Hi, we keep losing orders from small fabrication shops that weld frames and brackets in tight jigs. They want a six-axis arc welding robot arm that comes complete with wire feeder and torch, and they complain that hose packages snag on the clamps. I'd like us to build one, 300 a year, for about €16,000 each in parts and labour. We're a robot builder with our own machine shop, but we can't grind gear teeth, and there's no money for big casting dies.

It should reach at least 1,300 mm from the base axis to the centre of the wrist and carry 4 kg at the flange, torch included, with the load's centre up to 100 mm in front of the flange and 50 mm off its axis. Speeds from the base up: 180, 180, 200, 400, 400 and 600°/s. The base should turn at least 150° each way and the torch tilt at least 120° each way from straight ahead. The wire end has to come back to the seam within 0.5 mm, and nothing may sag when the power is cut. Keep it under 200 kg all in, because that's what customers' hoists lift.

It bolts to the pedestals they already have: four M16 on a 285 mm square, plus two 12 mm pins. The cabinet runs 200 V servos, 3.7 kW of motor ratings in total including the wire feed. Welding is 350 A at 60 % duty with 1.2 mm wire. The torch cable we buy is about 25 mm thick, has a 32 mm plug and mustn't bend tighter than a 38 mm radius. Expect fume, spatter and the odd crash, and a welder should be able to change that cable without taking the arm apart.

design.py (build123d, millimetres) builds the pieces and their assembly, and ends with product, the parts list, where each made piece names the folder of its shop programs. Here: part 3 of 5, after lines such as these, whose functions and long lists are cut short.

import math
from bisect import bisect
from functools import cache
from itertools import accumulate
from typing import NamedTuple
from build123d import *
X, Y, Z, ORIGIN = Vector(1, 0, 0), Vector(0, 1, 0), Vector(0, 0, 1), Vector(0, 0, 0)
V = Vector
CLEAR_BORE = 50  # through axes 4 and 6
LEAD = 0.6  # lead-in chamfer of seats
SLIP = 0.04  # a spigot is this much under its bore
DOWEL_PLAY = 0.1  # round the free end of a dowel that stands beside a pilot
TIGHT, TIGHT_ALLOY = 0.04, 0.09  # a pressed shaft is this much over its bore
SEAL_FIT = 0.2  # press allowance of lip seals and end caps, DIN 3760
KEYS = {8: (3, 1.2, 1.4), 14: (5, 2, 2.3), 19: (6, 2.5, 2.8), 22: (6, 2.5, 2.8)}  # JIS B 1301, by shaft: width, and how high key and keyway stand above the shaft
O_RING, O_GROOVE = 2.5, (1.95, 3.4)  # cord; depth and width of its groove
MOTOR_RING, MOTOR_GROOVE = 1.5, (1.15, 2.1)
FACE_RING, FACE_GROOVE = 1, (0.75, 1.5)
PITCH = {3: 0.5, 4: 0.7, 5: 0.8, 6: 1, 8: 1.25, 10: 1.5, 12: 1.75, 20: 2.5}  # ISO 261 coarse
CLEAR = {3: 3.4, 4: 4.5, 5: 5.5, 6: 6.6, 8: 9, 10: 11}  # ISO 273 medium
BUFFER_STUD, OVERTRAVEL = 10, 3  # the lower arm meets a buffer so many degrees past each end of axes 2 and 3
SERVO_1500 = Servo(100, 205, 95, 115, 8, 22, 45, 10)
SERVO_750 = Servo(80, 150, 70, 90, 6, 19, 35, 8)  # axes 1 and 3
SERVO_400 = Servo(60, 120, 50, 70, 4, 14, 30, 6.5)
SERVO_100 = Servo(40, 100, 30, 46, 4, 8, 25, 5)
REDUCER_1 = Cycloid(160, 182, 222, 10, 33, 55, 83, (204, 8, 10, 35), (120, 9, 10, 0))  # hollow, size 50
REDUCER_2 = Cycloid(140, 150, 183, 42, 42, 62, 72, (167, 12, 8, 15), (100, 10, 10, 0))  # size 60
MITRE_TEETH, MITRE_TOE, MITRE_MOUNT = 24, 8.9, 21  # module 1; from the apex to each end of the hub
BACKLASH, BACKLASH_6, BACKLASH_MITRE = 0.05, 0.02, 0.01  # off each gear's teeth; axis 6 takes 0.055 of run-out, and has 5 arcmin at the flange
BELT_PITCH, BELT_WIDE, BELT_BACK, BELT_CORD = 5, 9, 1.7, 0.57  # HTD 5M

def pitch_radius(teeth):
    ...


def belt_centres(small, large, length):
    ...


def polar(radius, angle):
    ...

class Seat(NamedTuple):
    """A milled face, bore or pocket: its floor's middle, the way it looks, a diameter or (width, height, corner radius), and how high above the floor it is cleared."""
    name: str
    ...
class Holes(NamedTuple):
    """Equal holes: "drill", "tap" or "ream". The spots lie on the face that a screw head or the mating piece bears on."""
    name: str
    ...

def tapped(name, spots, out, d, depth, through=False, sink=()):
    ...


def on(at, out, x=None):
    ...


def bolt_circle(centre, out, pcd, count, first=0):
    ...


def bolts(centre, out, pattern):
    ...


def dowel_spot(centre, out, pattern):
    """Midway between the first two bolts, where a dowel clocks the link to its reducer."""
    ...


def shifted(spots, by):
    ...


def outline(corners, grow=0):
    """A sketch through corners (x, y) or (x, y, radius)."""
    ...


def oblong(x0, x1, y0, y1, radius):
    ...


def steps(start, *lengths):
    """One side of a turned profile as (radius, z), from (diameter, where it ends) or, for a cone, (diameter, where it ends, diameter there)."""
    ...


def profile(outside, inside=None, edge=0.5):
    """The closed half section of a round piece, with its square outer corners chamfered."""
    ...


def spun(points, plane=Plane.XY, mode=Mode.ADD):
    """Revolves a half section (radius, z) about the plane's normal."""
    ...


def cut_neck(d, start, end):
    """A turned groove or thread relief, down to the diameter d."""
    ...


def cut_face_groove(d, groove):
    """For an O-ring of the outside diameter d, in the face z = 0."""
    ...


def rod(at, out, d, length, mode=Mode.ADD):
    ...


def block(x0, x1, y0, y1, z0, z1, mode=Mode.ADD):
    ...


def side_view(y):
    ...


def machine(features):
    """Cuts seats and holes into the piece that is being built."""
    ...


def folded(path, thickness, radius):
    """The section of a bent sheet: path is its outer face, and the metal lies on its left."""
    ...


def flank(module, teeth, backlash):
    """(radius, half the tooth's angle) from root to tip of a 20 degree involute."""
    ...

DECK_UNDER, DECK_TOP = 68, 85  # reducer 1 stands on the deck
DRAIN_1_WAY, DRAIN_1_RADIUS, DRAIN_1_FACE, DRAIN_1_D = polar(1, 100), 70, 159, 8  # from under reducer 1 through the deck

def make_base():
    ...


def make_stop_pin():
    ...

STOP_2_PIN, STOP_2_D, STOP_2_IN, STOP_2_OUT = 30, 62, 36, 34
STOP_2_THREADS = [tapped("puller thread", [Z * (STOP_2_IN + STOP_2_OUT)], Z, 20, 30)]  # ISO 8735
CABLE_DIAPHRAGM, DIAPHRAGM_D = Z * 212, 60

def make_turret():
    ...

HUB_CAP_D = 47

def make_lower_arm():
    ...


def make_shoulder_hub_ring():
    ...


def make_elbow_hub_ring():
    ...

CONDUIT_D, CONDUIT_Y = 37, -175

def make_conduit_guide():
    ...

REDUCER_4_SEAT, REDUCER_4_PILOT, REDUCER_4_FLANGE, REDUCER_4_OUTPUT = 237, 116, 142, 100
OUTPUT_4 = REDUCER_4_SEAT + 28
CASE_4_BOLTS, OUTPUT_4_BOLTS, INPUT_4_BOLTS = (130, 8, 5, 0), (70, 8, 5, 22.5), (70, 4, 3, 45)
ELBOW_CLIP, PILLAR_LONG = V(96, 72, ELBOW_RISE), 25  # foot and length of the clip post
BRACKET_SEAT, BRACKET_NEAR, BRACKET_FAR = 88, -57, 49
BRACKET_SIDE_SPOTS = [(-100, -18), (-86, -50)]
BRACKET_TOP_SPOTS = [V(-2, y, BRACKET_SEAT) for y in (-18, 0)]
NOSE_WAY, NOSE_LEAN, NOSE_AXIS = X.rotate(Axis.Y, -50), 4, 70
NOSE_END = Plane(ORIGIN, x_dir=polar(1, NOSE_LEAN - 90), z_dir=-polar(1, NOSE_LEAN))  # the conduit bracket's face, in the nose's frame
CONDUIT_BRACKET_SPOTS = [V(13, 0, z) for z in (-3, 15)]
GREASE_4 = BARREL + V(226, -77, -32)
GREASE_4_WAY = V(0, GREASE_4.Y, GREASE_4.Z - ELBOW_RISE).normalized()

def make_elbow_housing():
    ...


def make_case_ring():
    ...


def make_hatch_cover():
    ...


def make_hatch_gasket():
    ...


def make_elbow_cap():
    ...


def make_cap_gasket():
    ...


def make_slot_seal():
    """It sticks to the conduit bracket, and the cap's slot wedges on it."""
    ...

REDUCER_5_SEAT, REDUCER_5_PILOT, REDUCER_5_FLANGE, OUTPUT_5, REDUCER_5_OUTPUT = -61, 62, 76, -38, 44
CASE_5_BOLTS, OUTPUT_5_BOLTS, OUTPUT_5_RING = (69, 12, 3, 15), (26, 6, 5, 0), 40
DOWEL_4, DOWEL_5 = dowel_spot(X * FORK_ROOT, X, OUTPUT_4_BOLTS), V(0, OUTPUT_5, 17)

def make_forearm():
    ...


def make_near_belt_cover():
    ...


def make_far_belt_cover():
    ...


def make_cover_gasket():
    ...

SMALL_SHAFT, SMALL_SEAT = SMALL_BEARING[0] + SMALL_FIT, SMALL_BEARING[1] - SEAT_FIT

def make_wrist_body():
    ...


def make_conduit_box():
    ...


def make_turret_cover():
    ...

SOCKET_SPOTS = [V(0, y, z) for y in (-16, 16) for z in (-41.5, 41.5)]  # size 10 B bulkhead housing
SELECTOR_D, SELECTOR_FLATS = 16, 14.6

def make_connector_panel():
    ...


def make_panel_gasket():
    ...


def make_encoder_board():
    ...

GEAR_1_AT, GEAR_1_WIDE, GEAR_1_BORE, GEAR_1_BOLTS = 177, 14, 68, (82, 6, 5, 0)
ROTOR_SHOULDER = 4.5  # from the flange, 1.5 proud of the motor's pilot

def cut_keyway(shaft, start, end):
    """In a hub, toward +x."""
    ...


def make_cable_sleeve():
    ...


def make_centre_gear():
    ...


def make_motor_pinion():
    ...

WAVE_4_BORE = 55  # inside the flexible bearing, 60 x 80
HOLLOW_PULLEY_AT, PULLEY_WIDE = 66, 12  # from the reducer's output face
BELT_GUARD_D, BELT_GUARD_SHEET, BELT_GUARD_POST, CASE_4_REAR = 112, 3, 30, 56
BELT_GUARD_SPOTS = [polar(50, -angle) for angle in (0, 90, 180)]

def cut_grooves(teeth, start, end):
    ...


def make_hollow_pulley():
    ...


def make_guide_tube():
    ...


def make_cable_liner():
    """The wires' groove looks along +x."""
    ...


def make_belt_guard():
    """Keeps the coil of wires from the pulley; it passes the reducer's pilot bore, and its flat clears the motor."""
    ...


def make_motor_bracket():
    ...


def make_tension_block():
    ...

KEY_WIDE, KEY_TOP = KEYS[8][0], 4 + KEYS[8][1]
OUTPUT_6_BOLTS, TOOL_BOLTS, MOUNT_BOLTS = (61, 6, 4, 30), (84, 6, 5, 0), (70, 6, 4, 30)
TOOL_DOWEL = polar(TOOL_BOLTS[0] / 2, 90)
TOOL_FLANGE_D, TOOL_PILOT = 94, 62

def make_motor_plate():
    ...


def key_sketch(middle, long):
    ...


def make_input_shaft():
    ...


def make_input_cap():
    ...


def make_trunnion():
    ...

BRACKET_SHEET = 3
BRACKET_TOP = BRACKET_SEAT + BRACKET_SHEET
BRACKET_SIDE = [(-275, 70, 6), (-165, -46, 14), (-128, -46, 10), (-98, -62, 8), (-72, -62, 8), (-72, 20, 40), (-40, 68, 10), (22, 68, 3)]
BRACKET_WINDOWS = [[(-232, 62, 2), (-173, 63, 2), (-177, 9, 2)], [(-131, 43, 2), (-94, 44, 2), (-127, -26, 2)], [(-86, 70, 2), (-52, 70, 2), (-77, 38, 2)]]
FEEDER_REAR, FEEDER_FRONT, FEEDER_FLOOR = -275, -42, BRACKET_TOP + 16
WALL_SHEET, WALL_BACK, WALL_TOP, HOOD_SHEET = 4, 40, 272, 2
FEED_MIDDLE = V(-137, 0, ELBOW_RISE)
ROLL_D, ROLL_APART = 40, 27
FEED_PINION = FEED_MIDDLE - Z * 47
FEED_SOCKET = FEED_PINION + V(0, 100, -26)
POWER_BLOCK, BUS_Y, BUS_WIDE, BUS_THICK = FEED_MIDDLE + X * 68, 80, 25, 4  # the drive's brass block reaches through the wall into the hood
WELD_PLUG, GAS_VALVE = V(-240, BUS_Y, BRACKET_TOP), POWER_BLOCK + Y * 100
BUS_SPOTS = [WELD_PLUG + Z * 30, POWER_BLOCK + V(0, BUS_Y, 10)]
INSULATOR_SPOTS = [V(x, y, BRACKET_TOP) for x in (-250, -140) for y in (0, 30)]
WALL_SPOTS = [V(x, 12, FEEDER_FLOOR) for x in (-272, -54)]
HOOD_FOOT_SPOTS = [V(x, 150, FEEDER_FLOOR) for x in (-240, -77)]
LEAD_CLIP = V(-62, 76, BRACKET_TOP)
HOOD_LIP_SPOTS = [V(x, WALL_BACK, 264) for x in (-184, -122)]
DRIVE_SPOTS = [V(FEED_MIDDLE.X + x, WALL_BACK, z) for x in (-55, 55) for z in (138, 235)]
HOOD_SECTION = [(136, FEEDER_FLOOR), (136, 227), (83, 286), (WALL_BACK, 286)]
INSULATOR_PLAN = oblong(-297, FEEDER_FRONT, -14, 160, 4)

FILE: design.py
INSULATOR_THREADS = [tapped("screws", [V(p.X, p.Y, FEEDER_FLOOR) for p in INSULATOR_SPOTS + WALL_SPOTS + HOOD_FOOT_SPOTS], Z, 6, FEEDER_FLOOR - BRACKET_TOP, True),
                     Holes("cable hole", [V(p.X, p.Y, FEEDER_FLOOR) for p in (FEED_SOCKET, GAS_VALVE + Y * 12)], Z, 20, FEEDER_FLOOR - BRACKET_TOP),
                     Holes("welding plug", [WELD_PLUG], -Z, 22.5, FEEDER_FLOOR - BRACKET_TOP),
                     tapped("clip screw", [LEAD_CLIP], -Z, 5, 9),
                     Holes("plug's peg", [WELD_PLUG + X * 16], -Z, 4.2, 6, through=False)]


def bracket_side_sketch(top):
    with BuildSketch() as side:
        add(outline([(-275, top), *BRACKET_SIDE, (22, top)]))
        for window in BRACKET_WINDOWS:
            add(outline(window), mode=Mode.SUBTRACT)
        with Locations(BRACKET_SIDE_SPOTS):
            Circle(3.5, mode=Mode.SUBTRACT)
    return side.sketch


@cache
def make_feeder_bracket():
    near, far = BRACKET_NEAR - BRACKET_SHEET, BRACKET_FAR + BRACKET_SHEET
    with BuildPart() as bracket:
        extrude(Plane.YZ.offset(-280) * folded([(far + 4, BRACKET_TOP), (near, BRACKET_TOP), (near, -70)], BRACKET_SHEET, BRACKET_SHEET), 310)
        extrude(Plane.XZ * bracket_side_sketch(BRACKET_TOP + 1), 70, both=True, mode=Mode.INTERSECT)
        machine([Holes("top screws", [V(p.X, p.Y, BRACKET_TOP) for p in BRACKET_TOP_SPOTS + INSULATOR_SPOTS], Z, 7, BRACKET_SHEET)])
    return bracket.part


@cache
def make_bracket_cheek():
    """The far side of the feeder bracket."""
    with BuildPart() as cheek:
        extrude(side_view(BRACKET_FAR) * bracket_side_sketch(BRACKET_SEAT), BRACKET_SHEET, dir=Y)
    return cheek.part


@cache
def make_feeder_insulator():
    with BuildPart() as plate:
        extrude(Plane.XY.offset(BRACKET_TOP) * outline(INSULATOR_PLAN), FEEDER_FLOOR - BRACKET_TOP)
        machine(INSULATOR_THREADS)
    return plate.part


@cache
def make_feeder_wall():
    with BuildPart() as wall:
        extrude(Plane.YZ.offset(-297) * folded([(-14, FEEDER_FLOOR), (WALL_BACK, FEEDER_FLOOR), (WALL_BACK, WALL_TOP)], WALL_SHEET, 5), 251)
        extrude(side_view(50) * outline([(-300, 128), (-236, 128, 4), (-236, 280), (-300, 280)]), 20, mode=Mode.SUBTRACT)
        machine([Holes("gearmotor", [FEED_PINION + Y * WALL_BACK], Y, 55, WALL_SHEET),
                 Seat("power block", POWER_BLOCK + Y * WALL_BACK, -Y, (24, 28, 4), WALL_SHEET),
                 Holes("drive screws", DRIVE_SPOTS, Y, CLEAR[6], WALL_SHEET),
                 Holes("hood screws", HOOD_LIP_SPOTS, Y, 5, WALL_SHEET),
                 Holes("foot screws", WALL_SPOTS, -Z, 7, WALL_SHEET)])
    return wall.part


@cache
def make_feeder_hood():
    path = [(160, FEEDER_FLOOR + HOOD_SHEET), (HOOD_SECTION[0][0], FEEDER_FLOOR + HOOD_SHEET), *HOOD_SECTION[1:], (WALL_BACK, 256)]
    with BuildPart() as hood:
        extrude(Plane.YZ.offset(FEEDER_REAR + HOOD_SHEET) * folded(path, HOOD_SHEET, HOOD_SHEET), FEEDER_FRONT - FEEDER_REAR - 2 * HOOD_SHEET)
        machine([Holes("foot screws", HOOD_FOOT_SPOTS, -Z, 7, HOOD_SHEET), Holes("lip screws", HOOD_LIP_SPOTS, -Y, 5, HOOD_SHEET)])
    return hood.part


@cache
def make_bus_bar():
    """Carries 350 A from the welding plug, over the feed motor, to the power block."""
    (x0, y, z0), (x1, y, z1) = BUS_SPOTS
    with BuildPart() as bar:
        extrude(side_view(BUS_Y) * folded([(x0 - 12, z0), (x0 + 36, z0), (x0 + 36, z1), (x1 + 10, z1)], BUS_THICK, BUS_THICK), BUS_WIDE / 2, both=True)
        machine([Holes("screws", BUS_SPOTS, -Z, 10, BUS_THICK)])
    return bar.part


HOOD_END_HOLES, HOOD_HOLE_D = [(67, 250), (88, 208)], 13


@cache
def make_hood_end():
    with BuildPart() as end:
        with BuildSketch():
            add(outline([HOOD_SECTION[0], *((*p, 2 * HOOD_SHEET) for p in HOOD_SECTION[1:]), (WALL_BACK, FEEDER_FLOOR)]))
            with Locations(HOOD_END_HOLES):
                Circle(HOOD_HOLE_D / 2, mode=Mode.SUBTRACT)
        extrude(amount=HOOD_SHEET)
    return end.part


# ================================================================ torch, along axis 6 from the tool flange
DISC_THICK = 14  # no hole that a screw of the mount enters goes through it
INSULATING_DISC = profile(steps(-2.5, (TOOL_PILOT - 0.1, 0), (TOOL_FLANGE_D + 2, DISC_THICK)), steps(-2.5, (CLEAR_BORE, DISC_THICK)))
DISC_HOLES = [Holes("flange screws", bolts(Z * 4, Z, TOOL_BOLTS), Z, CLEAR[5], 4, sink=(9, DISC_THICK - 4)),
              tapped("mount screws", bolts(Z * DISC_THICK, Z, MOUNT_BOLTS), Z, 4, 9.2)]
DISC_JIG = [Holes("dowel", [TOOL_DOWEL], -Z, 5 + DOWEL_PLAY, 7, through=False)]
MOUNT_D, MOUNT_FRONT, MOUNT_THREAD, SOCKET_D, SOCKET_COLLAR, SOCKET_END = 84, 60, 58, 36, 92, 108
MOUNT_CAP = profile(steps(MOUNT_FRONT, (76, 67), (76, 72, 66), (66, 76, 42)), steps(MOUNT_FRONT, (MOUNT_THREAD, 67), (MOUNT_THREAD - 1, 69), (SOCKET_D + 2, 76)))
# The current runs from the socket's core through plug, copper neck and tip holder. All that a hand can touch, the socket's sleeve,
# nut, jacket, seat and nozzle, is kept from them by the socket's liner, the neck's insulator and sleeve and a ceramic washer
CORE_D, CORE_END, PLUG_D, PLUG_FROM, PLUG_END, PLUG_FLAT = 21, 100, 16, 78, 104, 6.5
NECK_D, NECK_WALL, NECK_FROM, NECK_END, NECK_THREADED = 12, 2.5, 88, 98, 12  # each end is measured from the neck's corner
JACKET_D, JACKET_WALL, JACKET_FROM, JACKET_END = 17, 1.5, 114, 82
JACKET_BORE, JOINT_GAP = JACKET_D - 2 * JACKET_WALL, 0.1  # the gap takes the silver solder
NECK_CORNER, NECK_RADIUS, NECK_ANGLE = 235, 90, 45
NECK_PLUG = profile(steps(PLUG_FROM, (PLUG_D - SLIP, CORE_END), (CORE_D - 0.2, PLUG_END)), steps(PLUG_FROM, (7, NECK_FROM), (NECK_D + JOINT_GAP, PLUG_END)), 0.3)
NECK_INSULATOR = profile(steps(PLUG_END, (CORE_D - 0.2, 110), (28, 121), (23, 138)), steps(PLUG_END, (JACKET_BORE, JACKET_FROM), (JACKET_D + JOINT_GAP, 138)))
NUT_D, NUT_THREAD, NUT_FLUTES = 40, 30, 6
NECK_NUT = profile(steps(93, (NUT_D, 132)), steps(93, (NUT_THREAD, 110), (28.5, 121), (23.3, 128), (32, 132)))
NOZZLE_SEAT_FLATS, NOZZLE_THREAD, NOZZLE_FROM, SEAT_END, HOLDER_FROM = 24, 22, 69, JACKET_END + 2, JACKET_END + 5.3
# These three run from the neck's corner. The holder's flat floor is screwed hard onto the neck's end, and the current crosses there;
# the washer behind it keeps 0.3 of play, and the common bend holds the jacket.
NOZZLE_SEAT = profile(steps(54, (27, NOZZLE_FROM), (NOZZLE_THREAD, SEAT_END)), steps(54, (JACKET_D + JOINT_GAP, JACKET_END), (JACKET_BORE, SEAT_END)), 0.3)
HOLDER_RELIEF, HOLDER_BORE, HOLDER_FLATS = (NECK_D + 0.2, NECK_END - 2, NECK_END), (7, 113), (14, 99, 104)  # each a size, and where it lies
TIP_HOLDER = profile(steps(HOLDER_FROM, (16, 113), (16, 119, 11), (11, 126)), steps(HOLDER_FROM, (5, 117), (6, 126)), 0.3)
GAS_NOZZLE = profile(steps(NOZZLE_FROM, (24, 136), (24, 146, 20)), steps(NOZZLE_FROM, (NOZZLE_THREAD, SEAT_END + 2), (21, 136), (21, 146, 17)), 0.2)
GAS_HOLES = [Holes("gas holes", [way * 8 + Z * z], way, 2.5, 16) for way, z in ((X, 106), (Y, 110))]
SWIVEL_FROM, GAS_WAYS, LINER_FROM, TIP_FROM, TIP_END = 8, 7.6, 22, 120, 148
SIGNAL_CONTACTS, SIGNAL_PINS = (-6, 6, 7.5, 20, SWIVEL_FROM, SWIVEL_FROM + 3), [V(2.5 * (k - 1.5), 10, SWIVEL_FROM) for k in range(4)]
NECK_WAY = X.rotate(Axis.Y, NECK_ANGLE)


@cache
def make_insulating_disc():
    with BuildPart() as disc:
        spun(INSULATING_DISC)
        machine(DISC_HOLES + DISC_JIG)
    return disc.part


@cache
def make_mount_cap():
    with BuildPart() as cap:
        spun(MOUNT_CAP)
    return cap.part


@cache
def make_neck_plug():
    with BuildPart() as plug:
        spun(NECK_PLUG)
        block(PLUG_FLAT, 12, -8, 8, PLUG_FROM, NECK_FROM - 2, Mode.SUBTRACT)  # clocks the neck
    return plug.part


@cache
def make_neck_insulator():
    with BuildPart() as insulator:
        spun(NECK_INSULATOR)
    return insulator.part


FLUTE_D, FLUTE_DEEP, FLUTE_FROM = 11, 1.2, 102


@cache
def make_neck_nut():
    with BuildPart() as nut:
        spun(NECK_NUT)
        with BuildSketch(Plane.XY.offset(FLUTE_FROM)):
            with PolarLocations((NUT_D + FLUTE_D) / 2 - FLUTE_DEEP, NUT_FLUTES):
                Circle(FLUTE_D / 2)
        extrude(amount=40, mode=Mode.SUBTRACT)
    return nut.part


def neck_tube(outside, bore, start, end):
    with BuildPart() as tube:
        with BuildLine() as path:
            FilletPolyline(X * start, X * NECK_CORNER, X * NECK_CORNER + NECK_WAY * end, radius=NECK_RADIUS)
        with BuildSketch(on(X * start, X)):
            Circle(outside / 2)
            Circle(bore / 2, mode=Mode.SUBTRACT)
        sweep(path=path.line)
    return tube.part


@cache
def make_torch_neck():
    return neck_tube(NECK_D, NECK_D - 2 * NECK_WALL, NECK_FROM, NECK_END)


@cache
def make_neck_jacket():
    return neck_tube(JACKET_D, JACKET_BORE, JACKET_FROM, JACKET_END)


@cache
def make_nozzle_seat():
    with BuildPart() as seat:
        spun(NOZZLE_SEAT)
        cut_neck(NOZZLE_THREAD - 1.5, NOZZLE_FROM, NOZZLE_FROM + 3)
        with BuildSketch(Plane.XY.offset(50)):
            RegularPolygon(NOZZLE_SEAT_FLATS / 2, 6, major_radius=False)
        extrude(amount=40, mode=Mode.INTERSECT)
    return seat.part


@cache
def make_tip_holder():
    with BuildPart() as holder:
        spun(TIP_HOLDER)
        spun(profile(steps(HOLDER_FROM, (NECK_D, HOLDER_RELIEF[1]), (HOLDER_RELIEF[0], NECK_END)), edge=0), mode=Mode.SUBTRACT)
        for way in (-1, 1):
            block(*sorted((way * HOLDER_FLATS[0] / 2, way * 9)), -8, 8, *HOLDER_FLATS[1:], Mode.SUBTRACT)
        machine([Holes("bore", [Z * HOLDER_FROM], -Z, HOLDER_BORE[0], HOLDER_BORE[1] - HOLDER_FROM, through=False), *GAS_HOLES])
    return holder.part


@cache
def make_gas_nozzle():
    with BuildPart() as nozzle:
        spun(GAS_NOZZLE)
    return nozzle.part


# ================================================================ conduit bracket under the elbow cap
CONDUIT_BRACKET_SHEET, CONDUIT_BRACKET_HALF, CONDUIT_BRACKET_FOOT = 3, 25.5, 20
CONDUIT_BRACKET_HOLES = [Holes("screws", CONDUIT_BRACKET_SPOTS, Y, CLEAR[5], CONDUIT_BRACKET_SHEET)]


@cache
def conduit_bracket_blank():
    top, half = NOSE_AXIS + CONDUIT_BRACKET_HALF, CONDUIT_BRACKET_HALF
    with BuildPart() as bracket:
        extrude(folded([(CONDUIT_BRACKET_FOOT, 0), (0, 0), tuple(NOSE_END.x_dir * top)[:2]], CONDUIT_BRACKET_SHEET, 3), half, both=True)
        extrude(NOSE_END * outline([(top, -half, half - 0.5), (-9, -half), (-9, half), (top, half, half - 0.5)]), 40, both=True, mode=Mode.INTERSECT)
        machine([Holes("fitting", [NOSE_END.x_dir * NOSE_AXIS], NOSE_END.z_dir, 40.5, CONDUIT_BRACKET_SHEET)])
    return bracket.part


@cache
def make_conduit_bracket():
    with BuildPart() as bracket:
        add(conduit_bracket_blank())
        machine(CONDUIT_BRACKET_HOLES)
    return bracket.part


# ================================================================ bought units
def servo_spots(s):
    return bolt_circle(Z * s.flange, Z, s.pcd, 4 if s.side > 40 else 2, 45)


def servo_socket(s):
    """The mouth of a servo's socket and the way that its plug comes out. The small servos have two, for power and encoder, on either side of it."""
    if s.side <= 60:
        way = Z if s is SERVO_100 else -Z
        return V(s.side / 2 + 5.5, 0, s.length - 10) + way * 8, way
    elbow, way = (V(s.side / 2 + 16, 0, s.length - 16), Y) if s is SERVO_750 else (V(s.side / 2 + 20, 18, s.length - 76), -Z)
    return elbow + way * 23, way


def rotor_steps(s, gap):
    return [(s.shaft + 4 + gap, s.flange + 8 - gap), (0.5 * s.side + 6 * gap, s.length - 0.75 * s.side + gap), (s.shaft + gap, s.length - 12 + gap)]


@cache
def make_servo(s):
    """Stator, brake and encoder in their case; the shaft points to -z."""
    with BuildPart() as servo:
        with BuildSketch():
            RectangleRounded(s.side, s.side, 0.03 * s.side)
        extrude(amount=s.length)
        with BuildSketch(Plane.XY.offset(s.flange)):
            with GridLocations(s.side, s.side, 2, 2):
                RectangleRounded(0.38 * s.side, 0.38 * s.side, 0.07 * s.side)
        extrude(amount=s.length, mode=Mode.SUBTRACT)
        spun(profile(steps(-3 if s.side > 40 else -2.5, (s.pilot - SLIP, 1)), edge=0.3))
        mouth, way = servo_socket(s)
        if s.side <= 60:
            block(s.side / 2, mouth.X + 4.5, -14.5, 14.5, *sorted((mouth.Z, mouth.Z - 16 * way.Z)))
        else:
            elbow = mouth - way * 23
            block(s.side / 2 - 1, elbow.X + 13, -13, 13, elbow.Z - 13, elbow.Z + 13)
            rod(elbow, way, 23, 23)
        if s is SERVO_1500:
            block(s.side / 2 - 1, s.side / 2 + 6, -31, 31, elbow.Z - 20, elbow.Z + 40)  # plinth of the socket
        spun(profile(steps(-3, *rotor_steps(s, 0.1)), edge=0), mode=Mode.SUBTRACT)
        machine([Holes("screws", servo_spots(s), Z, CLEAR[s.screw], s.flange)])
    return servo.part


@cache
def make_rotor(s):
    with BuildPart() as rotor:
        spun(profile(steps(-s.reach, (s.shaft, -ROTOR_SHOULDER), *rotor_steps(s, 0))))
        wide, high, keyway = KEYS[s.shaft]
        block(0, s.shaft / 2 + high, -wide / 2, wide / 2, 1 - s.reach, -8 if s is SERVO_400 else -11)
        if s.side > 60:
            rod(-Z * s.reach, Z, 6, 16, Mode.SUBTRACT)
    return rotor.part


PLUG_LONG = 42


@cache
def make_motor_plug():
    with BuildPart() as plug:
        spun(profile(steps(-9, (27, 12), (24, 34), (21, PLUG_LONG)), steps(-9, (23, 0), (12, 34), (2, PLUG_LONG)), 1))
    return plug.part


def cycloid_output(u, gap):
    return [(u.output + gap, u.case_from + 8 + gap), (u.output - 16 + gap, u.length - 8 - gap), (u.output - 8 + gap, u.length)]


def o_ring_at(u):
    return u.flange_to + 5

@cache
def make_cycloid_case(u):
    z, deep, wide = o_ring_at(u), *O_GROOVE
    pilot = u.pilot - SLIP
    outside = [(pilot, u.flange_from)] * (u.flange_from > u.case_from) + [(u.flange, u.flange_to), (pilot, z - wide / 2), (u.pilot - 2 * deep, z + wide / 2), (pilot, u.length)]
    with BuildPart() as case:
        spun(profile(steps(u.case_from, *outside), steps(u.case_from, *cycloid_output(u, 0.1)), 0.3))
        machine([Holes("screws", bolts(Z * u.flange_to, Z, u.case_bolts), Z, CLEAR[u.case_bolts[2]], u.flange_to - u.flange_from) if u is REDUCER_1 else cycloid_threads(u)[0]])
    return case.part


def cycloid_threads(u):
    return [tapped("case", bolts(Z * u.flange_to, Z, u.case_bolts), Z, u.case_bolts[2], 17 if u is REDUCER_2 else 19, True), tapped("output", bolts(ORIGIN, Z, u.output_bolts), -Z, u.output_bolts[2], 22, True)]


def dowel_socket(spot, into, d, depth):
    """The slip hole in the output face of a reducer whose axis points into it; spot is measured from that axis, as the reducer stands.
    The pilot centres and the bolts carry the torque. The dowel only clocks, and has play for the scatter of its distance from the pilot."""
    p = on(ORIGIN, into).to_local_coords(spot)
    return Holes("dowel", [V(p.X, p.Y, 0)], -Z, d + DOWEL_PLAY, depth, through=False)


@cache
def make_cycloid_output(u):
    inside = [(60, 50), (85, 58), (79, u.length)] if u is REDUCER_1 else [(36, u.length)]
    with BuildPart() as output:
        spun(profile(steps(0, (u.output - SLIP, 9), *cycloid_output(u, 0))))
        spun(profile(steps(0, *inside), edge=0), mode=Mode.SUBTRACT)
        if u is REDUCER_1:
            rod(DRAIN_1_WAY * DRAIN_1_RADIUS, Z, DRAIN_1_D, 30, Mode.SUBTRACT)  # grease way from the cycloids
        into = Z if u is REDUCER_1 else Y
        machine([cycloid_threads(u)[1], dowel_socket(dowel_spot(ORIGIN, into, u.output_bolts), into, 8, 10)])
    return output.part


@cache
def make_input_gear(s):
    """The cycloid's input pinion, about the motor's flange."""
    with BuildPart() as gear:
        spun(profile(steps(-64, (33, -ROTOR_SHOULDER - 1)), steps(-64, (11, -s.reach - 10), (CLEAR[6], -s.reach), (s.shaft, -ROTOR_SHOULDER - 1))))
        cut_keyway(s.shaft, -s.reach, 0)
    return gear.part


INPUT_1_THREADS = [tapped("gear", bolts(Z * (GEAR_1_AT - DECK_TOP), Z, GEAR_1_BOLTS), Z, 5, 8, True)]


@cache
def make_hollow_input_1():
    face = GEAR_1_AT - DECK_TOP
    with BuildPart() as shaft:
        spun(profile(steps(50.1, (84.9, 57.9), (78.9, face - 8), (94, face), (GEAR_1_BORE - SLIP, face + 5)), steps(50.1, (61, face + 5))))
        machine(INPUT_1_THREADS)
    return shaft.part


WAVE_4_THREADS = [tapped("output", bolts(ORIGIN, Z, OUTPUT_4_BOLTS), -Z, 5, 13, True), tapped("pulley", bolts(Z * HOLLOW_PULLEY_AT, Z, INPUT_4_BOLTS), Z, 3, 9, True),
                  tapped("case", shifted(BELT_GUARD_SPOTS, Z * CASE_4_REAR), Z, 5, 10, True)]


@cache
def make_wave_case_4():
    with BuildPart() as case:
        spun(profile(steps(10, (116, 16), (REDUCER_4_FLANGE, 28), (REDUCER_4_PILOT - SLIP, 56)), steps(10, (100.1, 15.9), (106.1, 24.1), (84.1, 49), (78.1, 56))))
        machine([Holes("screws", bolts(Z * 28, Z, CASE_4_BOLTS), Z, CLEAR[5], 12), WAVE_4_THREADS[2]])
        for way in (GREASE_4_WAY, -GREASE_4_WAY):
            rod(Z * (OUTPUT_4 - GREASE_4.X), V(way.Y, -way.Z), 4, 60, Mode.SUBTRACT)  # grease inlet and outlet
    return case.part


@cache
def make_wave_output_4():
    with BuildPart() as output:
        spun(profile(steps(0, (REDUCER_4_OUTPUT - SLIP, 16), (106, 24), (84, 48)), steps(0, (WAVE_4_BORE, 26), (82, 48)), 0.3))
        machine([WAVE_4_THREADS[0], dowel_socket(DOWEL_4, -X, 5, 7)])
    return output.part


@cache
def make_wave_generator_4():
    with BuildPart() as generator:
        spun(profile(steps(26.1, (66, 38), (81, 48.9), (78, HOLLOW_PULLEY_AT), (64 - SLIP, HOLLOW_PULLEY_AT + 4)), steps(26.1, (WAVE_4_BORE, HOLLOW_PULLEY_AT + 4))))
        machine(WAVE_4_THREADS[1:2])
    return generator.part


@cache
def make_wave_case_5():
    with BuildPart() as case:
        spun(profile(steps(5, (REDUCER_5_PILOT - SLIP, 23), (REDUCER_5_FLANGE, 28)), steps(5, (44.1, 6.9), (50.1, 11.1), (42.1, 23), (56, 28 - MOTOR_GROOVE[0]), (56 + 2 * MOTOR_GROOVE[1], 28)), 0.3))
        machine([Holes("screws", bolts(Z * 28, Z, CASE_5_BOLTS), Z, CLEAR[3], 5)])
    return case.part


@cache
def make_wave_output_5():
    with BuildPart() as cup:
        spun(profile(steps(0, (REDUCER_5_OUTPUT - SLIP, 7), (50, 11), (42, 22)), steps(0, (10, 6), (40, 22)), 0.3))
        cut_face_groove(OUTPUT_5_RING + 2 * FACE_RING, FACE_GROOVE)
        machine([Holes("screws", bolts(Z * 6, Z, OUTPUT_5_BOLTS), Z, CLEAR[5], 6), dowel_socket(DOWEL_5, -Y, 3, 6)])
    return cup.part


@cache
def make_wave_generator_5():
    with BuildPart() as generator:
        spun(profile(steps(13, (39, 21), (12, 22)), steps(13, (SMALL_SHAFT - 0.03, 22)), 0.3))
        cut_keyway(8, 12, 23)
    return generator.part


def pulley_threads(bore):
    return [tapped("set screw", [V(bore / 2 + 10, 0, PULLEY_WIDE / 2)], X, 4, 10, True)]


@cache
def make_pulley(teeth, bore):
    d = 2 * (pitch_radius(teeth) - BELT_CORD)
    with BuildPart() as pulley:
        spun(profile(steps(-1, (1.5 * bore, 0), (d + 5, 1), (d, PULLEY_WIDE - 1), (d + 5, PULLEY_WIDE)), steps(-1, (bore, PULLEY_WIDE)), 0.3))
        cut_grooves(teeth, 1, PULLEY_WIDE - 1)
        cut_keyway(bore, -1, PULLEY_WIDE)
        rod(Z * PULLEY_WIDE / 2, X, 4, d, Mode.SUBTRACT)
    return pulley.part


@cache
def make_belt(small, large, length):
    """From the driven pulley at the origin to the motor's along x; the teeth are left out."""
    apart = belt_centres(small, large, length)
    slope = math.degrees(math.acos((pitch_radius(large) - pitch_radius(small)) / apart))
    with BuildPart() as belt:
        for extra, mode in ((BELT_BACK, Mode.ADD), (0, Mode.SUBTRACT)):
            big, little = (pitch_radius(t) - BELT_CORD + extra for t in (large, small))
            with BuildSketch():
                with BuildLine():
                    driven = ThreePointArc(*(polar(big, a) for a in (slope, 180, -slope)))
                    driver = ThreePointArc(*(X * apart + polar(little, a) for a in (-slope, 0, slope)))
                    Line(driven @ 1, driver @ 0)
                    Line(driver @ 1, driven @ 0)
                make_face()
            extrude(amount=BELT_WIDE / 2, both=True, mode=mode)
    return belt.part


MITRE_THREADS = [tapped("set screw", [V(9.6, 0, 17)], X, 3, 5.6, True)]


@cache
def make_mitre_gear():
    """About its apex, the hub toward +z; a flank lies on +x."""
    cone, lean = MITRE_TEETH / math.sqrt(2), math.sqrt(0.5)
    side = [(r - cone, math.radians(a) / lean) for r, a in flank(1, 2 * cone, BACKLASH_MITRE)]
    heel = [V((cone + h) * lean * math.cos(a), (cone + h) * lean * math.sin(a), (cone - h) * lean) for h, a in [(-1.6, -side[0][1]), *((h, -a) for h, a in side[::2]), *side[::-2], (-1.6, side[0][1])]]
    heel = [p * (cone / p.dot(V(lean, 0, lean))) for p in heel]
    with BuildPart() as tooth:
        loft([Face(Wire.make_polygon([p * f for p in heel])) for f in (0.7, 0.995)], ruled=True)
    with BuildPart() as gear:
        root = ((cone - 1.25) * lean, (cone + 1.25) * lean)
        spun([(4, MITRE_TOE), (MITRE_TOE * root[0] / root[1], MITRE_TOE), root, (9.5, 14.5), (9.5, MITRE_MOUNT - 1), (6, MITRE_MOUNT - 1), (6, MITRE_MOUNT), (4, MITRE_MOUNT)])
        add([tooth.part.rotate(Axis.Z, (k + 0.25) * 360 / MITRE_TEETH) for k in range(MITRE_TEETH)])
        cut_keyway(8, 8, MITRE_MOUNT)
        machine(MITRE_THREADS)
    return gear.part


def raceway(bore, outside, wide, gap):
    d = bore + 0.32 * (outside - bore) + gap
    return steps(0, (d, 0.3 * wide - gap / 2), (d + 0.25 * (outside - bore), 0.7 * wide + gap / 2), (d, wide))


@cache
def make_inner_ring(bore, outside, wide):
    with BuildPart() as ring:
        spun(profile(raceway(bore, outside, wide, 0) if bore > 10 else steps(0, (outside / 3 + 5.2, wide)), steps(0, (bore, wide)), 0.2))
    return ring.part


@cache
def make_outer_ring(bore, outside, wide):
    """With its shields, which stand back from the faces."""
    with BuildPart() as ring:
        spun(profile(steps(0, (outside, wide)), raceway(bore, outside, wide, 0.1) if bore > 10 else steps(0, (outside / 3 + 5.3, wide)), 0.3))
        for z, way in ((0, Z), (wide, -Z)):
            rod(Z * z, way, bore + 0.7 * (outside - bore), 0.3, Mode.SUBTRACT)
    return ring.part


@cache
def make_needle_bearing(bore, outside, wide):
    """The drawn cup, oversize until it is pressed in, and the circle inside its needles."""
    with BuildPart() as bearing:
        spun(profile(steps(0, (outside + 0.02, wide)), steps(0, (bore + 0.025, wide)), 0.4))
    return bearing.part


@cache
def make_shaft_seal(shaft, outside, wide):
    r, s = shaft / 2, (outside + SEAL_FIT - shaft) / 2
    with BuildPart() as seal:
        spun([(r + 0.3 * s, 0), (r + s - 0.4, 0), (r + s, 0.4), (r + s, wide), (r + 0.72 * s, wide), (r + 0.72 * s, 0.3 * wide), (r + 0.45 * s, 0.3 * wide), (r + 0.3 * s, 0.9 * wide), (r - 0.15, 0.85 * wide), (r - 0.15, 0.65 * wide)])
    return seal.part


@cache
def make_o_ring(bore, cord):
    with BuildPart() as ring:
        Torus((bore + cord) / 2, cord / 2)
    return ring.part


@cache
def make_hub_cap():
    with BuildPart() as cap:
        spun(profile(steps(0, (HUB_CAP_D + SEAL_FIT, 10)), edge=1))
        rod(ORIGIN, Z, HUB_CAP_D - 6, 7, Mode.SUBTRACT)
    return cap.part


@cache
def make_buffer(size):
    with BuildPart() as buffer:
        spun(profile(steps(-BUFFER_STUD, (size.stud, 0), (size.d, size.high)), edge=1))
    return buffer.part


CAP_HEADS = {3: (5.5, 2.5), 4: (7, 3), 5: (8.5, 4), 6: (10, 5), 8: (13, 6), 10: (16, 8), 12: (18, 10)}  # ISO 4762: head, key
BUTTON_HEADS = {4: (7.6, 2.5, 2.2), 5: (9.5, 3, 2.75)}  # ISO 7380: head, key, height


def hexagon(flats, start, end, mode=Mode.ADD):
    with BuildSketch(Plane.XY.offset(start)) as sketch:
        RegularPolygon(flats / 2, 6, major_radius=False)
    extrude(sketch.sketch, end - start, mode=mode)


@cache
def make_cap_screw(d, length):
    head, key = CAP_HEADS[d]
    with BuildPart() as screw:
        spun([(0, -length), (0.4 * d, -length), (d / 2, 0.1 * d - length), (d / 2, 0), (head / 2, 0), (head / 2, 0.9 * d), (head / 2 - 0.09 * d, d), (0, d)])
        hexagon(key, 0.45 * d, d, Mode.SUBTRACT)
    return screw.part


@cache
def make_button_screw(d, length):
    head, key, high = BUTTON_HEADS[d]
    with BuildPart() as screw:
        spun([(0, -length), (0.4 * d, -length), (d / 2, 0.1 * d - length), (d / 2, 0), (head / 2, 0), (head / 2, 0.5 * high, 0.6 * high), (0.21 * head, high), (0, high)])
        hexagon(key, 0.4 * high, high, Mode.SUBTRACT)
    return screw.part


@cache
def make_set_screw(d, length):
    with BuildPart() as screw:
        spun([(0, -length), (0.38 * d, -length), (d / 2, 0.12 * d - length), (d / 2, 0), (0, 0)])
        hexagon(d / 2, -0.39 * length, 0, Mode.SUBTRACT)
    return screw.part


@cache
def make_dowel(d, length):
    with BuildPart() as dowel:
        spun(profile(steps(0, (d + 0.012, length)), edge=0.1 * d))  # m6
    return dowel.part


@cache
def make_stop_dowel():
    with BuildPart() as dowel:
        add(make_dowel(STOP_2_PIN, STOP_2_IN + STOP_2_OUT))
        machine(STOP_2_THREADS)
    return dowel.part


@cache
def make_key(long):
    """About the axis of its shaft."""
    with BuildPart() as key:
        extrude(key_sketch(0, long), KEY_WIDE, dir=X)
    return key.part


@cache
def make_washer(bore, outside, thick):
    with BuildPart() as washer:
        spun(profile(steps(0, (outside, thick)), steps(0, (bore, thick)), 0))
    return washer.part


@cache
def make_screw_plug():
    with BuildPart() as plug:
        spun(profile(steps(-10, (10, 0))))
        hexagon(5, -4, 0, Mode.SUBTRACT)
    return plug.part


@cache
def make_grease_nipple():
    with BuildPart() as nipple:
        spun(profile(steps(-6, (10, 1), (5, 8), (5, 9, 6.5), (6.5, 11.5, 4.5)), edge=0.3))
        hexagon(11, 0, 5)
    return nipple.part


@cache
def make_post(length):
    with BuildPart() as post:
        hexagon(8, 0, length)
        rod(ORIGIN, -Z, 5, 8)
        rod(Z * length, -Z, 5, 12, Mode.SUBTRACT)
    return post.part


@cache
def make_pillar():
    with BuildPart() as pillar:
        hexagon(8, 0, PILLAR_LONG)
        rod(ORIGIN, Z, 5, PILLAR_LONG, Mode.SUBTRACT)
    return pillar.part


CLIP_FOOT = 2


def clip_middle(d):
    return V(d / 2 + 8, 0, d / 2 + 2)


@cache
def make_clip(d):
    """A rubber-lined P-clip: the screw is at the origin and the bundle runs along y."""
    middle = clip_middle(d)
    with BuildPart() as clip:
        extrude(outline([(-6, -6, 5), (middle.X, -6), (middle.X, 6), (-6, 6, 5)]), CLIP_FOOT)
        rod(middle - Y * 6, Y, d + 3.8, 12)
        rod(middle - Y * 6, Y, d, 12, Mode.SUBTRACT)
        rod(ORIGIN, Z, 5.3, CLIP_FOOT, Mode.SUBTRACT)
    return clip.part


@cache
def make_saddle():
    with BuildPart() as saddle:
        extrude(Plane.XZ * outline([(-28, 0), (-11, 0, 3), (-11, 22, 10.9), (11, 22, 10.9), (11, 0, 3), (28, 0), (28, 2), (13, 2, 1), (13, 24, 12.9), (-13, 24, 12.9), (-13, 2, 1), (-28, 2)]), 8, both=True)
        machine([Holes("screws", [X * -21, X * 21], -Z, CLEAR[5], 2)])
    return saddle.part


@cache
def make_conduit_fitting():
    with BuildPart() as fitting:
        spun(profile(steps(-16, (40, 0), (46, 22)), steps(-16, (33, 2), (CONDUIT_D, 22)), 1))
    return fitting.part


@cache
def make_lock_nut(d, flats, high):
    with BuildPart() as nut:
        hexagon(flats, 0, high)
        rod(ORIGIN, Z, d, high, Mode.SUBTRACT)
    return nut.part


@cache
def make_gas_union():
    with BuildPart() as union:
        spun(profile(steps(-16, (14, 0), (19, 4), (16, 14)), steps(-16, (6, 14))))
    return union.part


@cache
def make_grommet():
    with BuildPart() as grommet:
        spun(profile(steps(-34, (30.4, 0), (36, 3)), steps(-34, (24, -12, 12), (12, 3)), 1))
    return grommet.part


@cache
def make_edge_grommet():
    with BuildPart() as grommet:
        spun(profile(steps(-7, (26, -5, 28), (25, 0), (30, 2)), steps(-7, (20, -2, 8.5), (8.5, 2)), 0.8))
    return grommet.part


@cache
def make_cable_diaphragm():
    with BuildPart() as diaphragm:
        spun(profile(steps(0, (DIAPHRAGM_D + 1, 8)), steps(0, (52, 6.5), (21, 8)), 0.5))
    return diaphragm.part


@cache
def make_blind_grommet():
    with BuildPart() as grommet:
        spun(profile(steps(-HOOD_SHEET - 2, (HOOD_HOLE_D, -HOOD_SHEET, HOOD_HOLE_D + 1.5), (HOOD_HOLE_D, 0), (HOOD_HOLE_D + 2, 1))))
    return grommet.part


@cache
def make_screw_cap():
    with BuildPart() as cap:
        spun(profile(steps(-5, (9.2, -0.2))))
    return cap.part


@cache
def make_hole_plug():
    with BuildPart() as plug:
        spun(profile(steps(-10, (7, 0), (11, 2))))
    return plug.part


@cache
def make_panel_socket():
    """Bulkhead housing, size 10 B, with its insert and locking lever."""
    with BuildPart() as socket:
        extrude(outline(oblong(-21.5, 21.5, -46.5, 46.5, 4)), 5)
        extrude(outline(oblong(-21.5, 21.5, -36.5, 36.5, 4)), 42)
        extrude(Plane.XY.offset(26) * outline(oblong(-18, 18, -33, 33, 2)), 16, mode=Mode.SUBTRACT)
        extrude(outline(oblong(-17, 17, -32, 32, 3)), -8)
        for x in (-24, 21.5):
            extrude(Plane.YZ.offset(x) * outline([(-36, 26, 4), (30, 18, 4), (56, 38, 2), (52, 50, 2), (-36, 46, 4)]), 2.5)
        rod(V(-23, 50, 42), X, 7, 46)
        machine([Holes("screws", [V(p.Y, p.Z, 5) for p in SOCKET_SPOTS], Z, CLEAR[4], 5)])
    return socket.part


@cache
def make_release_button():
    with BuildPart() as button:
        spun(profile(steps(-20, (10, -12), (12, 0), (18, 10))))
        spun(profile(steps(3, (15, 10)), edge=0), mode=Mode.SUBTRACT)  # shroud
        rod(Z * 3, Z, 9, 2)
    return button.part


@cache
def make_axis_selector():
    with BuildPart() as selector:
        spun(profile(steps(-28, (14, -12), (SELECTOR_D, 0))))
        block(-SELECTOR_FLATS / 2, SELECTOR_FLATS / 2, -10, 10, -28, 0, Mode.INTERSECT)
        spun(profile(steps(0, (20, 4)), edge=1))
        block(-1, 1, -4, 4, -4, 4, Mode.SUBTRACT)  # keyhole
    return selector.part


ROLLS = [FEED_MIDDLE + V(x * ROLL_APART, 0, z * (ROLL_D / 2 + 0.2)) for z in (-1, 1) for x in (-1, 1)]
DRIVE_FACE = WALL_BACK - WALL_SHEET
GUARD_SPOTS = [FEED_MIDDLE + V(x, -12, -55) for x in (-44, 50)]
DRIVE_THREADS = [tapped("wall screws", shifted(DRIVE_SPOTS, -Y * WALL_SHEET), Y, 6, 13, True), tapped("guard screws", shifted(GUARD_SPOTS, Y * 3), -Y, 4, 9)]
DRIVE_OUTLET = FEED_MIDDLE + X * 76
POWER_BLOCK_BOX = (POWER_BLOCK.X - 8, DRIVE_OUTLET.X, -10, GAS_VALVE.Y, POWER_BLOCK.Z - 10, POWER_BLOCK.Z + 10)
PIN_D, PIN_SHANK, PIN_TIP, PIN_SHOULDER = 14, 16, -15, 11  # from the drive's outlet, where the shank begins; the O-rings pass its bore untouched
PIN_RINGS, PIN_GAS = (-12, -3), -7.5  # the gas enters a groove between two O-rings
PIN_CLAMP = DRIVE_OUTLET + V(5.5, 0, 14)
BOOT_D, NIPPLE_RING = 32, 12.3
BOOT_LEAD = polar(NIPPLE_RING, -20) + Z * 34  # the control lead leaves the boot through the collar of the pin
POWER_THREADS = [tapped("pin clamp", [PIN_CLAMP], Z, 6, 7, True), tapped("bus bar", BUS_SPOTS[1:], Z, 8, 12.5, True), tapped("valve", [GAS_VALVE], Y, 10, 11, True)]
LEVER_FOOT, LEVER_D = V(-12, 21, 55), 4  # the lever swings the inlet arm open
# Each upper roll rides on an arm. A spring under the knob presses a cup on the arm's tongue with 47 N, so the rolls pinch the wire with 170.
# To open the drive, the knob's rod is pulled forward over the tongue's crest, and the arm swings up.
ARM_PINS = [FEED_MIDDLE + V(x, 0, 52) for x in (-11, 11)]
ROD_PINS = [FEED_MIDDLE + V(x, 8, 22) for x in (-69, 69)]
ARM_PIN_D, ROD_PIN_D, PIN_PLAY = 5, 4, 0.1
TONGUE, CUP_FLOOR, CUP_HIGH, CUP_TRAVEL = 24, 2, 18, [-0.5, 2]  # from the rod's pin
SPRING_D, SPRING_WIRE, SPRING_FITTED, SPRING_FREE = 11.8, 1.5, 28, 33


def roll_axle(at, back):
    spun(profile(steps(-back, (10, 8.1), (20, 13), (14, 18))), on(at, -Y))


@cache
def make_wire_drive():
    """Insulating frame of the four-roll drive, with its wire guides, axles and hinge pins."""
    x, z = FEED_MIDDLE.X, FEED_MIDDLE.Z
    with BuildPart() as drive:
        extrude(side_view(DRIVE_FACE) * outline(oblong(x - 76, x + 76, z - 80, z + 43, 5)), 14)
        extrude(side_view(DRIVE_FACE) * outline(oblong(x - 19, x + 19, z + 30, z + 58, 6)), 11.8)
        extrude(side_view(22) * outline([(x - 76, z + 16, 3), (x - 76, z - 80, 5), (x + 76, z - 80, 5), (x + 76, z + 16, 3), (x + 58, z + 16, 3), (x + 58, z - 68, 5), (x - 58, z - 68, 5), (x - 58, z + 16, 3)]), 34)
        for way in (-1, 1):
            spun(profile(steps(44, (5, 52, 12), (12, 60))), on(FEED_MIDDLE, X * way))
        block(x - 5, x + 5, -10, 22, z - 8, z + 8)
        spun(profile(steps(70, (16, 86), (12, 96))), on(FEED_MIDDLE, -X))
        for p in ROLLS[:2]:
            roll_axle(p, 23)
        for p in ARM_PINS:
            spun(profile(steps(-25, (ARM_PIN_D, 14.2), (9, 16))), on(p, -Y))
        for p in ROD_PINS:
            block(p.X - 7, p.X + 7, p.Y - 6, 22, z + 15, p.Z + 5)
            block(p.X - 4.2, p.X + 4.2, p.Y - 6, p.Y + 6, z + 16, p.Z + 5, Mode.SUBTRACT)
            rod(p - X * 7, X, ROD_PIN_D, 14)
        for p in GUARD_SPOTS:
            rod(p + Y * 3, Y, 9, 32)
        spun(profile(steps(0, (7, 4), (12, 12))), on(DRIVE_OUTLET + V(0, 8, -46), X))  # height adjuster
        rod(FEED_PINION + Y * DRIVE_FACE, -Y, 12, 14, Mode.SUBTRACT)
        rod(FEED_MIDDLE - X * 100, X, 2.5, 200, Mode.SUBTRACT)
        block(*POWER_BLOCK_BOX, Mode.SUBTRACT)
        machine(DRIVE_THREADS)
    return drive.part


@cache
def make_pressure_arm(k):
    way, pin = 2 * k - 1, ROD_PINS[k]
    side = lambda corners: outline([(FEED_MIDDLE.X + way * u, FEED_MIDDLE.Z + v, *r) for u, v, *r in corners])
    with BuildPart() as arm:
        extrude(side_view(24) * side([(3, 44, 7), (3, 60, 7), (52, 58, 14), (60, 44)]), 38)
        extrude(side_view(-9) * side([(8, 46), (17, 10, 8), (38, 10, 8), (55, 46)]), 5)
        extrude(side_view(21.8) * side([(48, 45), (54, 32), (60, 32), (60, 45)]), 35.8)
        extrude(on(pin, X) * outline([(13.8, 10), (13.8, TONGUE), (-16, TONGUE, 12), (-16, 10)]), 9, both=True)
        block(pin.X - 4.2, pin.X + 4.2, -14, pin.Y + 4.2, pin.Z, pin.Z + TONGUE, Mode.SUBTRACT)
        roll_axle(ROLLS[2 + k], 21.8)
        rod(ARM_PINS[k] + Y * 24, -Y, ARM_PIN_D + PIN_PLAY, 38, Mode.SUBTRACT)
        if way < 0:
            rod(FEED_MIDDLE + LEVER_FOOT, Z, LEVER_D - TIGHT, 10, Mode.SUBTRACT)
    return arm.part


@cache
def make_tension_rod():
    with BuildPart() as bolt:
        spun(profile(steps(2, (7.6, TONGUE + CUP_TRAVEL[0]), (6, 70))))
        rod(-X * 4, X, 10, 8)
        rod(-X * 4, X, ROD_PIN_D + PIN_PLAY, 8, Mode.SUBTRACT)
    return bolt.part


@cache
def make_pressure_cup():
    with BuildPart() as cup:
        spun(profile(steps(TONGUE, (15, TONGUE + CUP_HIGH)), steps(TONGUE, (6.2, TONGUE + CUP_FLOOR), (SPRING_D + 0.6, TONGUE + CUP_HIGH)), 0.2))
    return cup.part


@cache
def make_gear_guard():
    """It sits between the legs of the drive's frame, in front of the pinion."""
    x, z = FEED_MIDDLE.X, FEED_MIDDLE.Z
    with BuildPart() as guard:
        extrude(side_view(-9) * outline([(x + u, z + v, *r) for u, v, *r in ((-57.5, -36), (-57.5, -62), (-36, -62, 4), (-30, -55, 4), (36, -55, 4), (42, -62, 4), (57.5, -62), (57.5, -36))]), 3)
        machine([Holes("screws", GUARD_SPOTS, -Y, CLEAR[4], 3)])
    return guard.part


@cache
def make_power_block():
    """Passes current and gas to the power pin."""
    with BuildPart() as power:
        block(*POWER_BLOCK_BOX)
        block(DRIVE_OUTLET.X, DRIVE_OUTLET.X + PIN_SHOULDER, -11, 11, POWER_BLOCK.Z - 11, PIN_CLAMP.Z)
        rod(DRIVE_OUTLET, -X, 2.5, 16, Mode.SUBTRACT)
        rod(GAS_VALVE + V(0, -8, -5), -Y, 3, 92, Mode.SUBTRACT)
        relief = [(PIN_D, PIN_GAS - 2.8), (PIN_D, PIN_GAS - 1.8, PIN_D + 0.8), (PIN_D + 0.8, PIN_GAS + 1.8), (PIN_D + 0.8, PIN_GAS + 2.8, PIN_D)]  # keeps the O-ring off the gas hole's edge
        spun(profile(steps(PIN_TIP, *relief, (PIN_D, -1), (PIN_D, 0, PIN_D + 1), (PIN_SHANK, PIN_SHOULDER - LEAD), (PIN_SHANK, PIN_SHOULDER, PIN_SHANK + 2 * LEAD)), edge=0), on(DRIVE_OUTLET, X), Mode.SUBTRACT)
        machine(POWER_THREADS)
    return power.part


VALVE_INLET, VALVE_LEADS = V(0, 12, -28), V(-28, 12, -11)


@cache
def make_gas_valve():
    """About its outlet's shoulder."""
    with BuildPart() as valve:
        block(-10, 10, 0, 24, -14, 12)
        block(-42, -10, 1, 23, -11, 11)
        rod(ORIGIN, -Y, 10, 8)
        rod(VALVE_INLET, Z, 12, 14)
        rod(VALVE_INLET, Z, 4, 14, Mode.SUBTRACT)
        rod(ORIGIN, -Y, 4, 8, Mode.SUBTRACT)
    return valve.part


@cache
def make_welding_plug():
    """Pin of 13 in its shroud below, EN 60974-12; the terminal face is on top."""
    with BuildPart() as plug:
        spun(profile(steps(-26, (32, -4), (38, 0), (22, 23), (20, 30))))
        spun(profile(steps(-26, (27, -6)), steps(-26, (13, -6)), 0), mode=Mode.SUBTRACT)
        rod(X * 16, Z, 4, 4)
        rod(Z * 30, -Z, 8, 15, Mode.SUBTRACT)
    return plug.part


@cache
def make_feed_roll():
    """A grooved roll on its gear, whose teeth are left out."""
    with BuildPart() as roll:
        spun(profile(steps(-8, (ROLL_D, -0.7), (ROLL_D, 0, ROLL_D - 1), (ROLL_D - 1, 0.7, ROLL_D), (ROLL_D, 8), (30, 11), (ROLL_D, 21.9)), steps(-8, (10.1, 21.9))))
    return roll.part


@cache
def make_feed_pinion():
    with BuildPart() as pinion:
        spun(profile(steps(8, (14, 11), (35, 21), (10, 50), (26, 100))))
    return pinion.part


@cache
def make_feed_motor():
    with BuildPart() as motor:
        spun(profile(steps(DRIVE_FACE, (52, 118)), edge=1))
        block(-7, 7, 20, FEED_PINION.Z - FEED_SOCKET.Z, FEED_SOCKET.Y - 5, FEED_SOCKET.Y + 5)
        spun(profile(steps(DRIVE_FACE, (10.1, 49.9), (26.6, 100.1)), edge=0), mode=Mode.SUBTRACT)
    return motor.part


@cache
def make_pressure_knob():
    with BuildPart() as knob:
        inside = steps(40, (15.2, TONGUE + CUP_HIGH + CUP_TRAVEL[1]), (SPRING_D + 0.6, TONGUE + CUP_FLOOR + SPRING_FITTED), (6, 74))
        spun(profile(steps(40, (18, 46), (21, 78)), edge=1))
        spun(profile(inside, edge=0), mode=Mode.SUBTRACT)
    return knob.part


@cache
def make_release_lever():
    with BuildPart() as lever:
        with BuildLine() as path:
            FilletPolyline(*shifted([LEVER_FOOT, LEVER_FOOT + Z * 11, LEVER_FOOT + V(-42, 0, 26), LEVER_FOOT + V(-144, 0, 24)], FEED_MIDDLE), radius=5)
        with BuildSketch(on(path.line @ 0, Z)):
            Circle(LEVER_D / 2)
        sweep(path=path.line)
    return lever.part


@cache
def make_power_pin():
    """The torch cable's end, from the drive's outlet: power pin with a wire bore and a gas way of its own, and blow-out nipples."""
    with BuildPart() as pin:
        spun(profile(steps(PIN_TIP + 0.5, (PIN_D - SLIP, 0.5), (PIN_SHANK - SLIP, PIN_SHOULDER), (19, 30), (BOOT_D, 34)), steps(PIN_TIP + 0.5, (2.5, 34))))
        for z in PIN_RINGS:
            cut_neck(PIN_D - 2 * MOTOR_GROOVE[0], z - MOTOR_GROOVE[1] / 2, z + MOTOR_GROOVE[1] / 2)
        cut_neck(PIN_D - 3, PIN_GAS - 2, PIN_GAS + 2)
        rod(V(3.5, 0, PIN_GAS), X, 2.5, 4, Mode.SUBTRACT)
        rod(V(3.5, 0, PIN_GAS - 1.5), Z, 2.6, 50, Mode.SUBTRACT)
        for angle in (48, 118, 205):
            rod(polar(NIPPLE_RING, angle) + Z * 30, -Z, 6.6, 18)
        rod(BOOT_LEAD, -Z, 5.4, 4, Mode.SUBTRACT)
    return pin.part


@cache
def make_cable_boot():
    """Slim enough to pass through the wrist and the liner of axis 4."""
    with BuildPart() as boot:
        spun(profile(steps(34, (BOOT_D, 62), (BOOT_D, 84, 29)), steps(34, (2.5, 84)), 1))
        rod(V(3.5, 0, 34), Z, 2.6, 50, Mode.SUBTRACT)
    return boot.part


LAMP_WAY = Z.rotate(Axis.X, 17)


@cache
def make_torch_mount():
    with BuildPart() as mount:
        spun(profile(steps(DISC_THICK - 3, (CLEAR_BORE - 0.1, DISC_THICK), (80, DISC_THICK + 1.5), (MOUNT_D + 2, MOUNT_FRONT, MOUNT_D - 1), (MOUNT_THREAD, 66)), steps(DISC_THICK - 3, (44, 24), (56, 32), (SOCKET_D, 66))))
        machine([Holes("screws", bolts(Z * (DISC_THICK + 8), Z, MOUNT_BOLTS), Z, CLEAR[4], 8, sink=(7.5, 45))])
        for way, z in ((Y, 49), (V(LAMP_WAY.Y, LAMP_WAY.Z), 40)):
            extrude(Plane(way * 40 + Z * z, Z, way) * outline(oblong(-12, 12, -5, 5, 4)), 10, mode=Mode.SUBTRACT)
    return mount.part


@cache
def make_torch_socket():
    """The sleeve that takes the neck's nut; it carries no current."""
    with BuildPart() as socket:
        spun(profile(steps(24, (56, 32), (SOCKET_D, SOCKET_COLLAR), (NUT_THREAD, SOCKET_END)), steps(24, (31, 40), (24, SOCKET_END))))
    return socket.part


@cache
def make_socket_liner():
    with BuildPart() as liner:
        spun(profile(steps(22, (42, 24), (31, 40), (24, SOCKET_END)), steps(22, (CORE_D, 28), (26, 36), (CORE_D, SOCKET_END)), 0))
    return liner.part


@cache
def make_socket_core():
    with BuildPart() as core:
        spun(profile(steps(12, (CORE_D, 15), (17, 19), (CORE_D, 28), (26, 36), (CORE_D, CORE_END)), steps(12, (2, LINER_FROM), (4.1, 30), (10, PLUG_FROM - 1), (PLUG_D, CORE_END)), 0.3))
        block(PLUG_FLAT + 0.05, 8.5, -5, 5, PLUG_FROM - 1, NECK_FROM - 3)
        machine([Holes("gas ways", bolt_circle(Z * 12, Z, GAS_WAYS, 4), -Z, 2, 18)])
    return core.part


@cache
def make_cable_swivel():
    """The rotary joint for current and gas. It stands still with the cable while the torch turns; two flats take a spanner."""
    with BuildPart() as swivel:
        spun(profile(steps(SWIVEL_FROM, (34, 21.5)), steps(SWIVEL_FROM, (2, 10), (10, 11.95), (CORE_D + 0.1, 15.05), (17.1, 18.95), (CORE_D + 0.1, 21.5))))
        block(-15, 15, -20, 20, SWIVEL_FROM, 22, Mode.INTERSECT)
        block(*SIGNAL_CONTACTS, Mode.SUBTRACT)
        machine([Holes("gas ways", bolt_circle(Z * SWIVEL_FROM, Z, GAS_WAYS, 4), -Z, 2, 2)])
    return swivel.part


@cache
def make_slip_ring():
    """Its four sockets take the pins of the cable's coupling, and its tracks the brushes of the mount's switch, key and lamp."""
    with BuildPart() as ring:
        spun(profile(steps(SIGNAL_CONTACTS[-1], (43.6, 21.5)), steps(SIGNAL_CONTACTS[-1], (34, 21.5))))
        block(*SIGNAL_CONTACTS)
        machine([Holes("sockets", SIGNAL_PINS, -Z, 1, 2.5)])
    return ring.part


@cache
def make_mount_key(long):
    """The lamp and the wire inching key on the mount."""
    with BuildPart() as key:
        with BuildSketch():
            SlotOverall(long, 9)
        extrude(amount=6)
        fillet(key.edges().group_by(Axis.Z)[-1], 2.5)
    return key.part


# ================================================================ the pieces
ORANGE, SLATE, GREY, WHITE = "#f4500a paint", "#484d58 paint", "#7b7d82 paint", "#e8eaf0 paint"
PIECES, SHAPES = {}, {}


def made(name, maker, material, finish, threads=(), **more):
    PIECES[name] = {"folder": name.lower().replace(" ", "_"), "material": material, "finish": finish, **({"threads": list(threads)} if threads else {}), **more}
    SHAPES[name] = (maker,)


def bought(name, sold_as, shape, finish=None, grams=None, threads=(), **more):
    PIECES[name] = {"bought": sold_as, **{k: v for k, v in dict(finish=finish, grams=grams, threads=list(threads), **more).items() if v}}
    SHAPES[name] = shape
    return name


def thread(d, start, end, male=False, pitch=None):
    return {"male": male, "d": d, "pitch": pitch or PITCH[d], "from": list(start), "to": list(end)}


def threads_of(features):
    return [thread(f.d, p, p - f.out * f.depth) for f in features for p in f.spots]


made("Base", make_base, "cast iron", SLATE)
made("Turret", make_turret, "ductile iron", ORANGE)
# The four light alloy links come from the foundry heat treated to T6.
made("Lower arm", make_lower_arm, "aluminium A356", ORANGE)
made("Elbow housing", make_elbow_housing, "aluminium A356", ORANGE)
made("Forearm", make_forearm, "aluminium A356", ORANGE)
made("Wrist body", make_wrist_body, "aluminium A356", ORANGE)
made("Near belt cover", make_near_belt_cover, "aluminium A356", ORANGE)
made("Far belt cover", make_far_belt_cover, "aluminium A356", ORANGE)
made("Conduit box", make_conduit_box, "aluminium A356", ORANGE)
made("Conduit guide", make_conduit_guide, "aluminium 6063-T6", ORANGE)
made("Elbow cap", make_elbow_cap, "ABS", ORANGE.replace("paint", "plastic"))
made("Turret cover", make_turret_cover, "mild steel S235", GREY)
made("Connector panel", make_connector_panel, "mild steel S235", SLATE)
made("Panel gasket", make_panel_gasket, "rubber NBR", "black rubber")
made("Encoder board", make_encoder_board, "FR4", "green plastic")
made("Cable sleeve", make_cable_sleeve, "steel C45", "blackened steel")
made("Stop pin", make_stop_pin, "structural steel S355", "blackened steel")
made("Centre gear", make_centre_gear, "alloy steel 42CrMo4", "steel")
made("Motor pinion", make_motor_pinion, "case-hardening steel 16MnCr5", "steel")
made("Hollow pulley", make_hollow_pulley, "aluminium 6061-T6", "aluminium")
made("Guide tube", make_guide_tube, "aluminium 6061-T6", "aluminium")
made("Cable liner", make_cable_liner, "acetal (POM)", "black plastic")
made("Belt guard", make_belt_guard, "acetal (POM)", "black plastic")
made("Shoulder hub ring", make_shoulder_hub_ring, "structural steel S355", "zinc steel")
made("Elbow hub ring", make_elbow_hub_ring, "structural steel S355", "zinc steel")
made("Case ring", make_case_ring, "structural steel S355", "zinc steel")
made("Tension block", make_tension_block, "mild steel S235", "zinc steel")
made("Hatch cover", make_hatch_cover, "steel DC01", ORANGE)
made("Hatch gasket", make_hatch_gasket, "rubber NBR", "black rubber")
made("Cap gasket", make_cap_gasket, "rubber NBR", "black rubber")
made("Slot seal", make_slot_seal, "foam", "black rubber")
made("Cover gasket", make_cover_gasket, "rubber NBR", "black rubber")
made("Motor bracket", make_motor_bracket, "mild steel S235", "zinc steel")
made("Motor plate", make_motor_plate, "mild steel S235", "zinc steel")
made("Conduit bracket", make_conduit_bracket, "mild steel S235", "zinc steel")
made("Input shaft", make_input_shaft, "alloy steel 42CrMo4", "steel")
made("Input cap", make_input_cap, "aluminium 6061-T6", "aluminium")
made("Trunnion", make_trunnion, "steel C45", "steel")
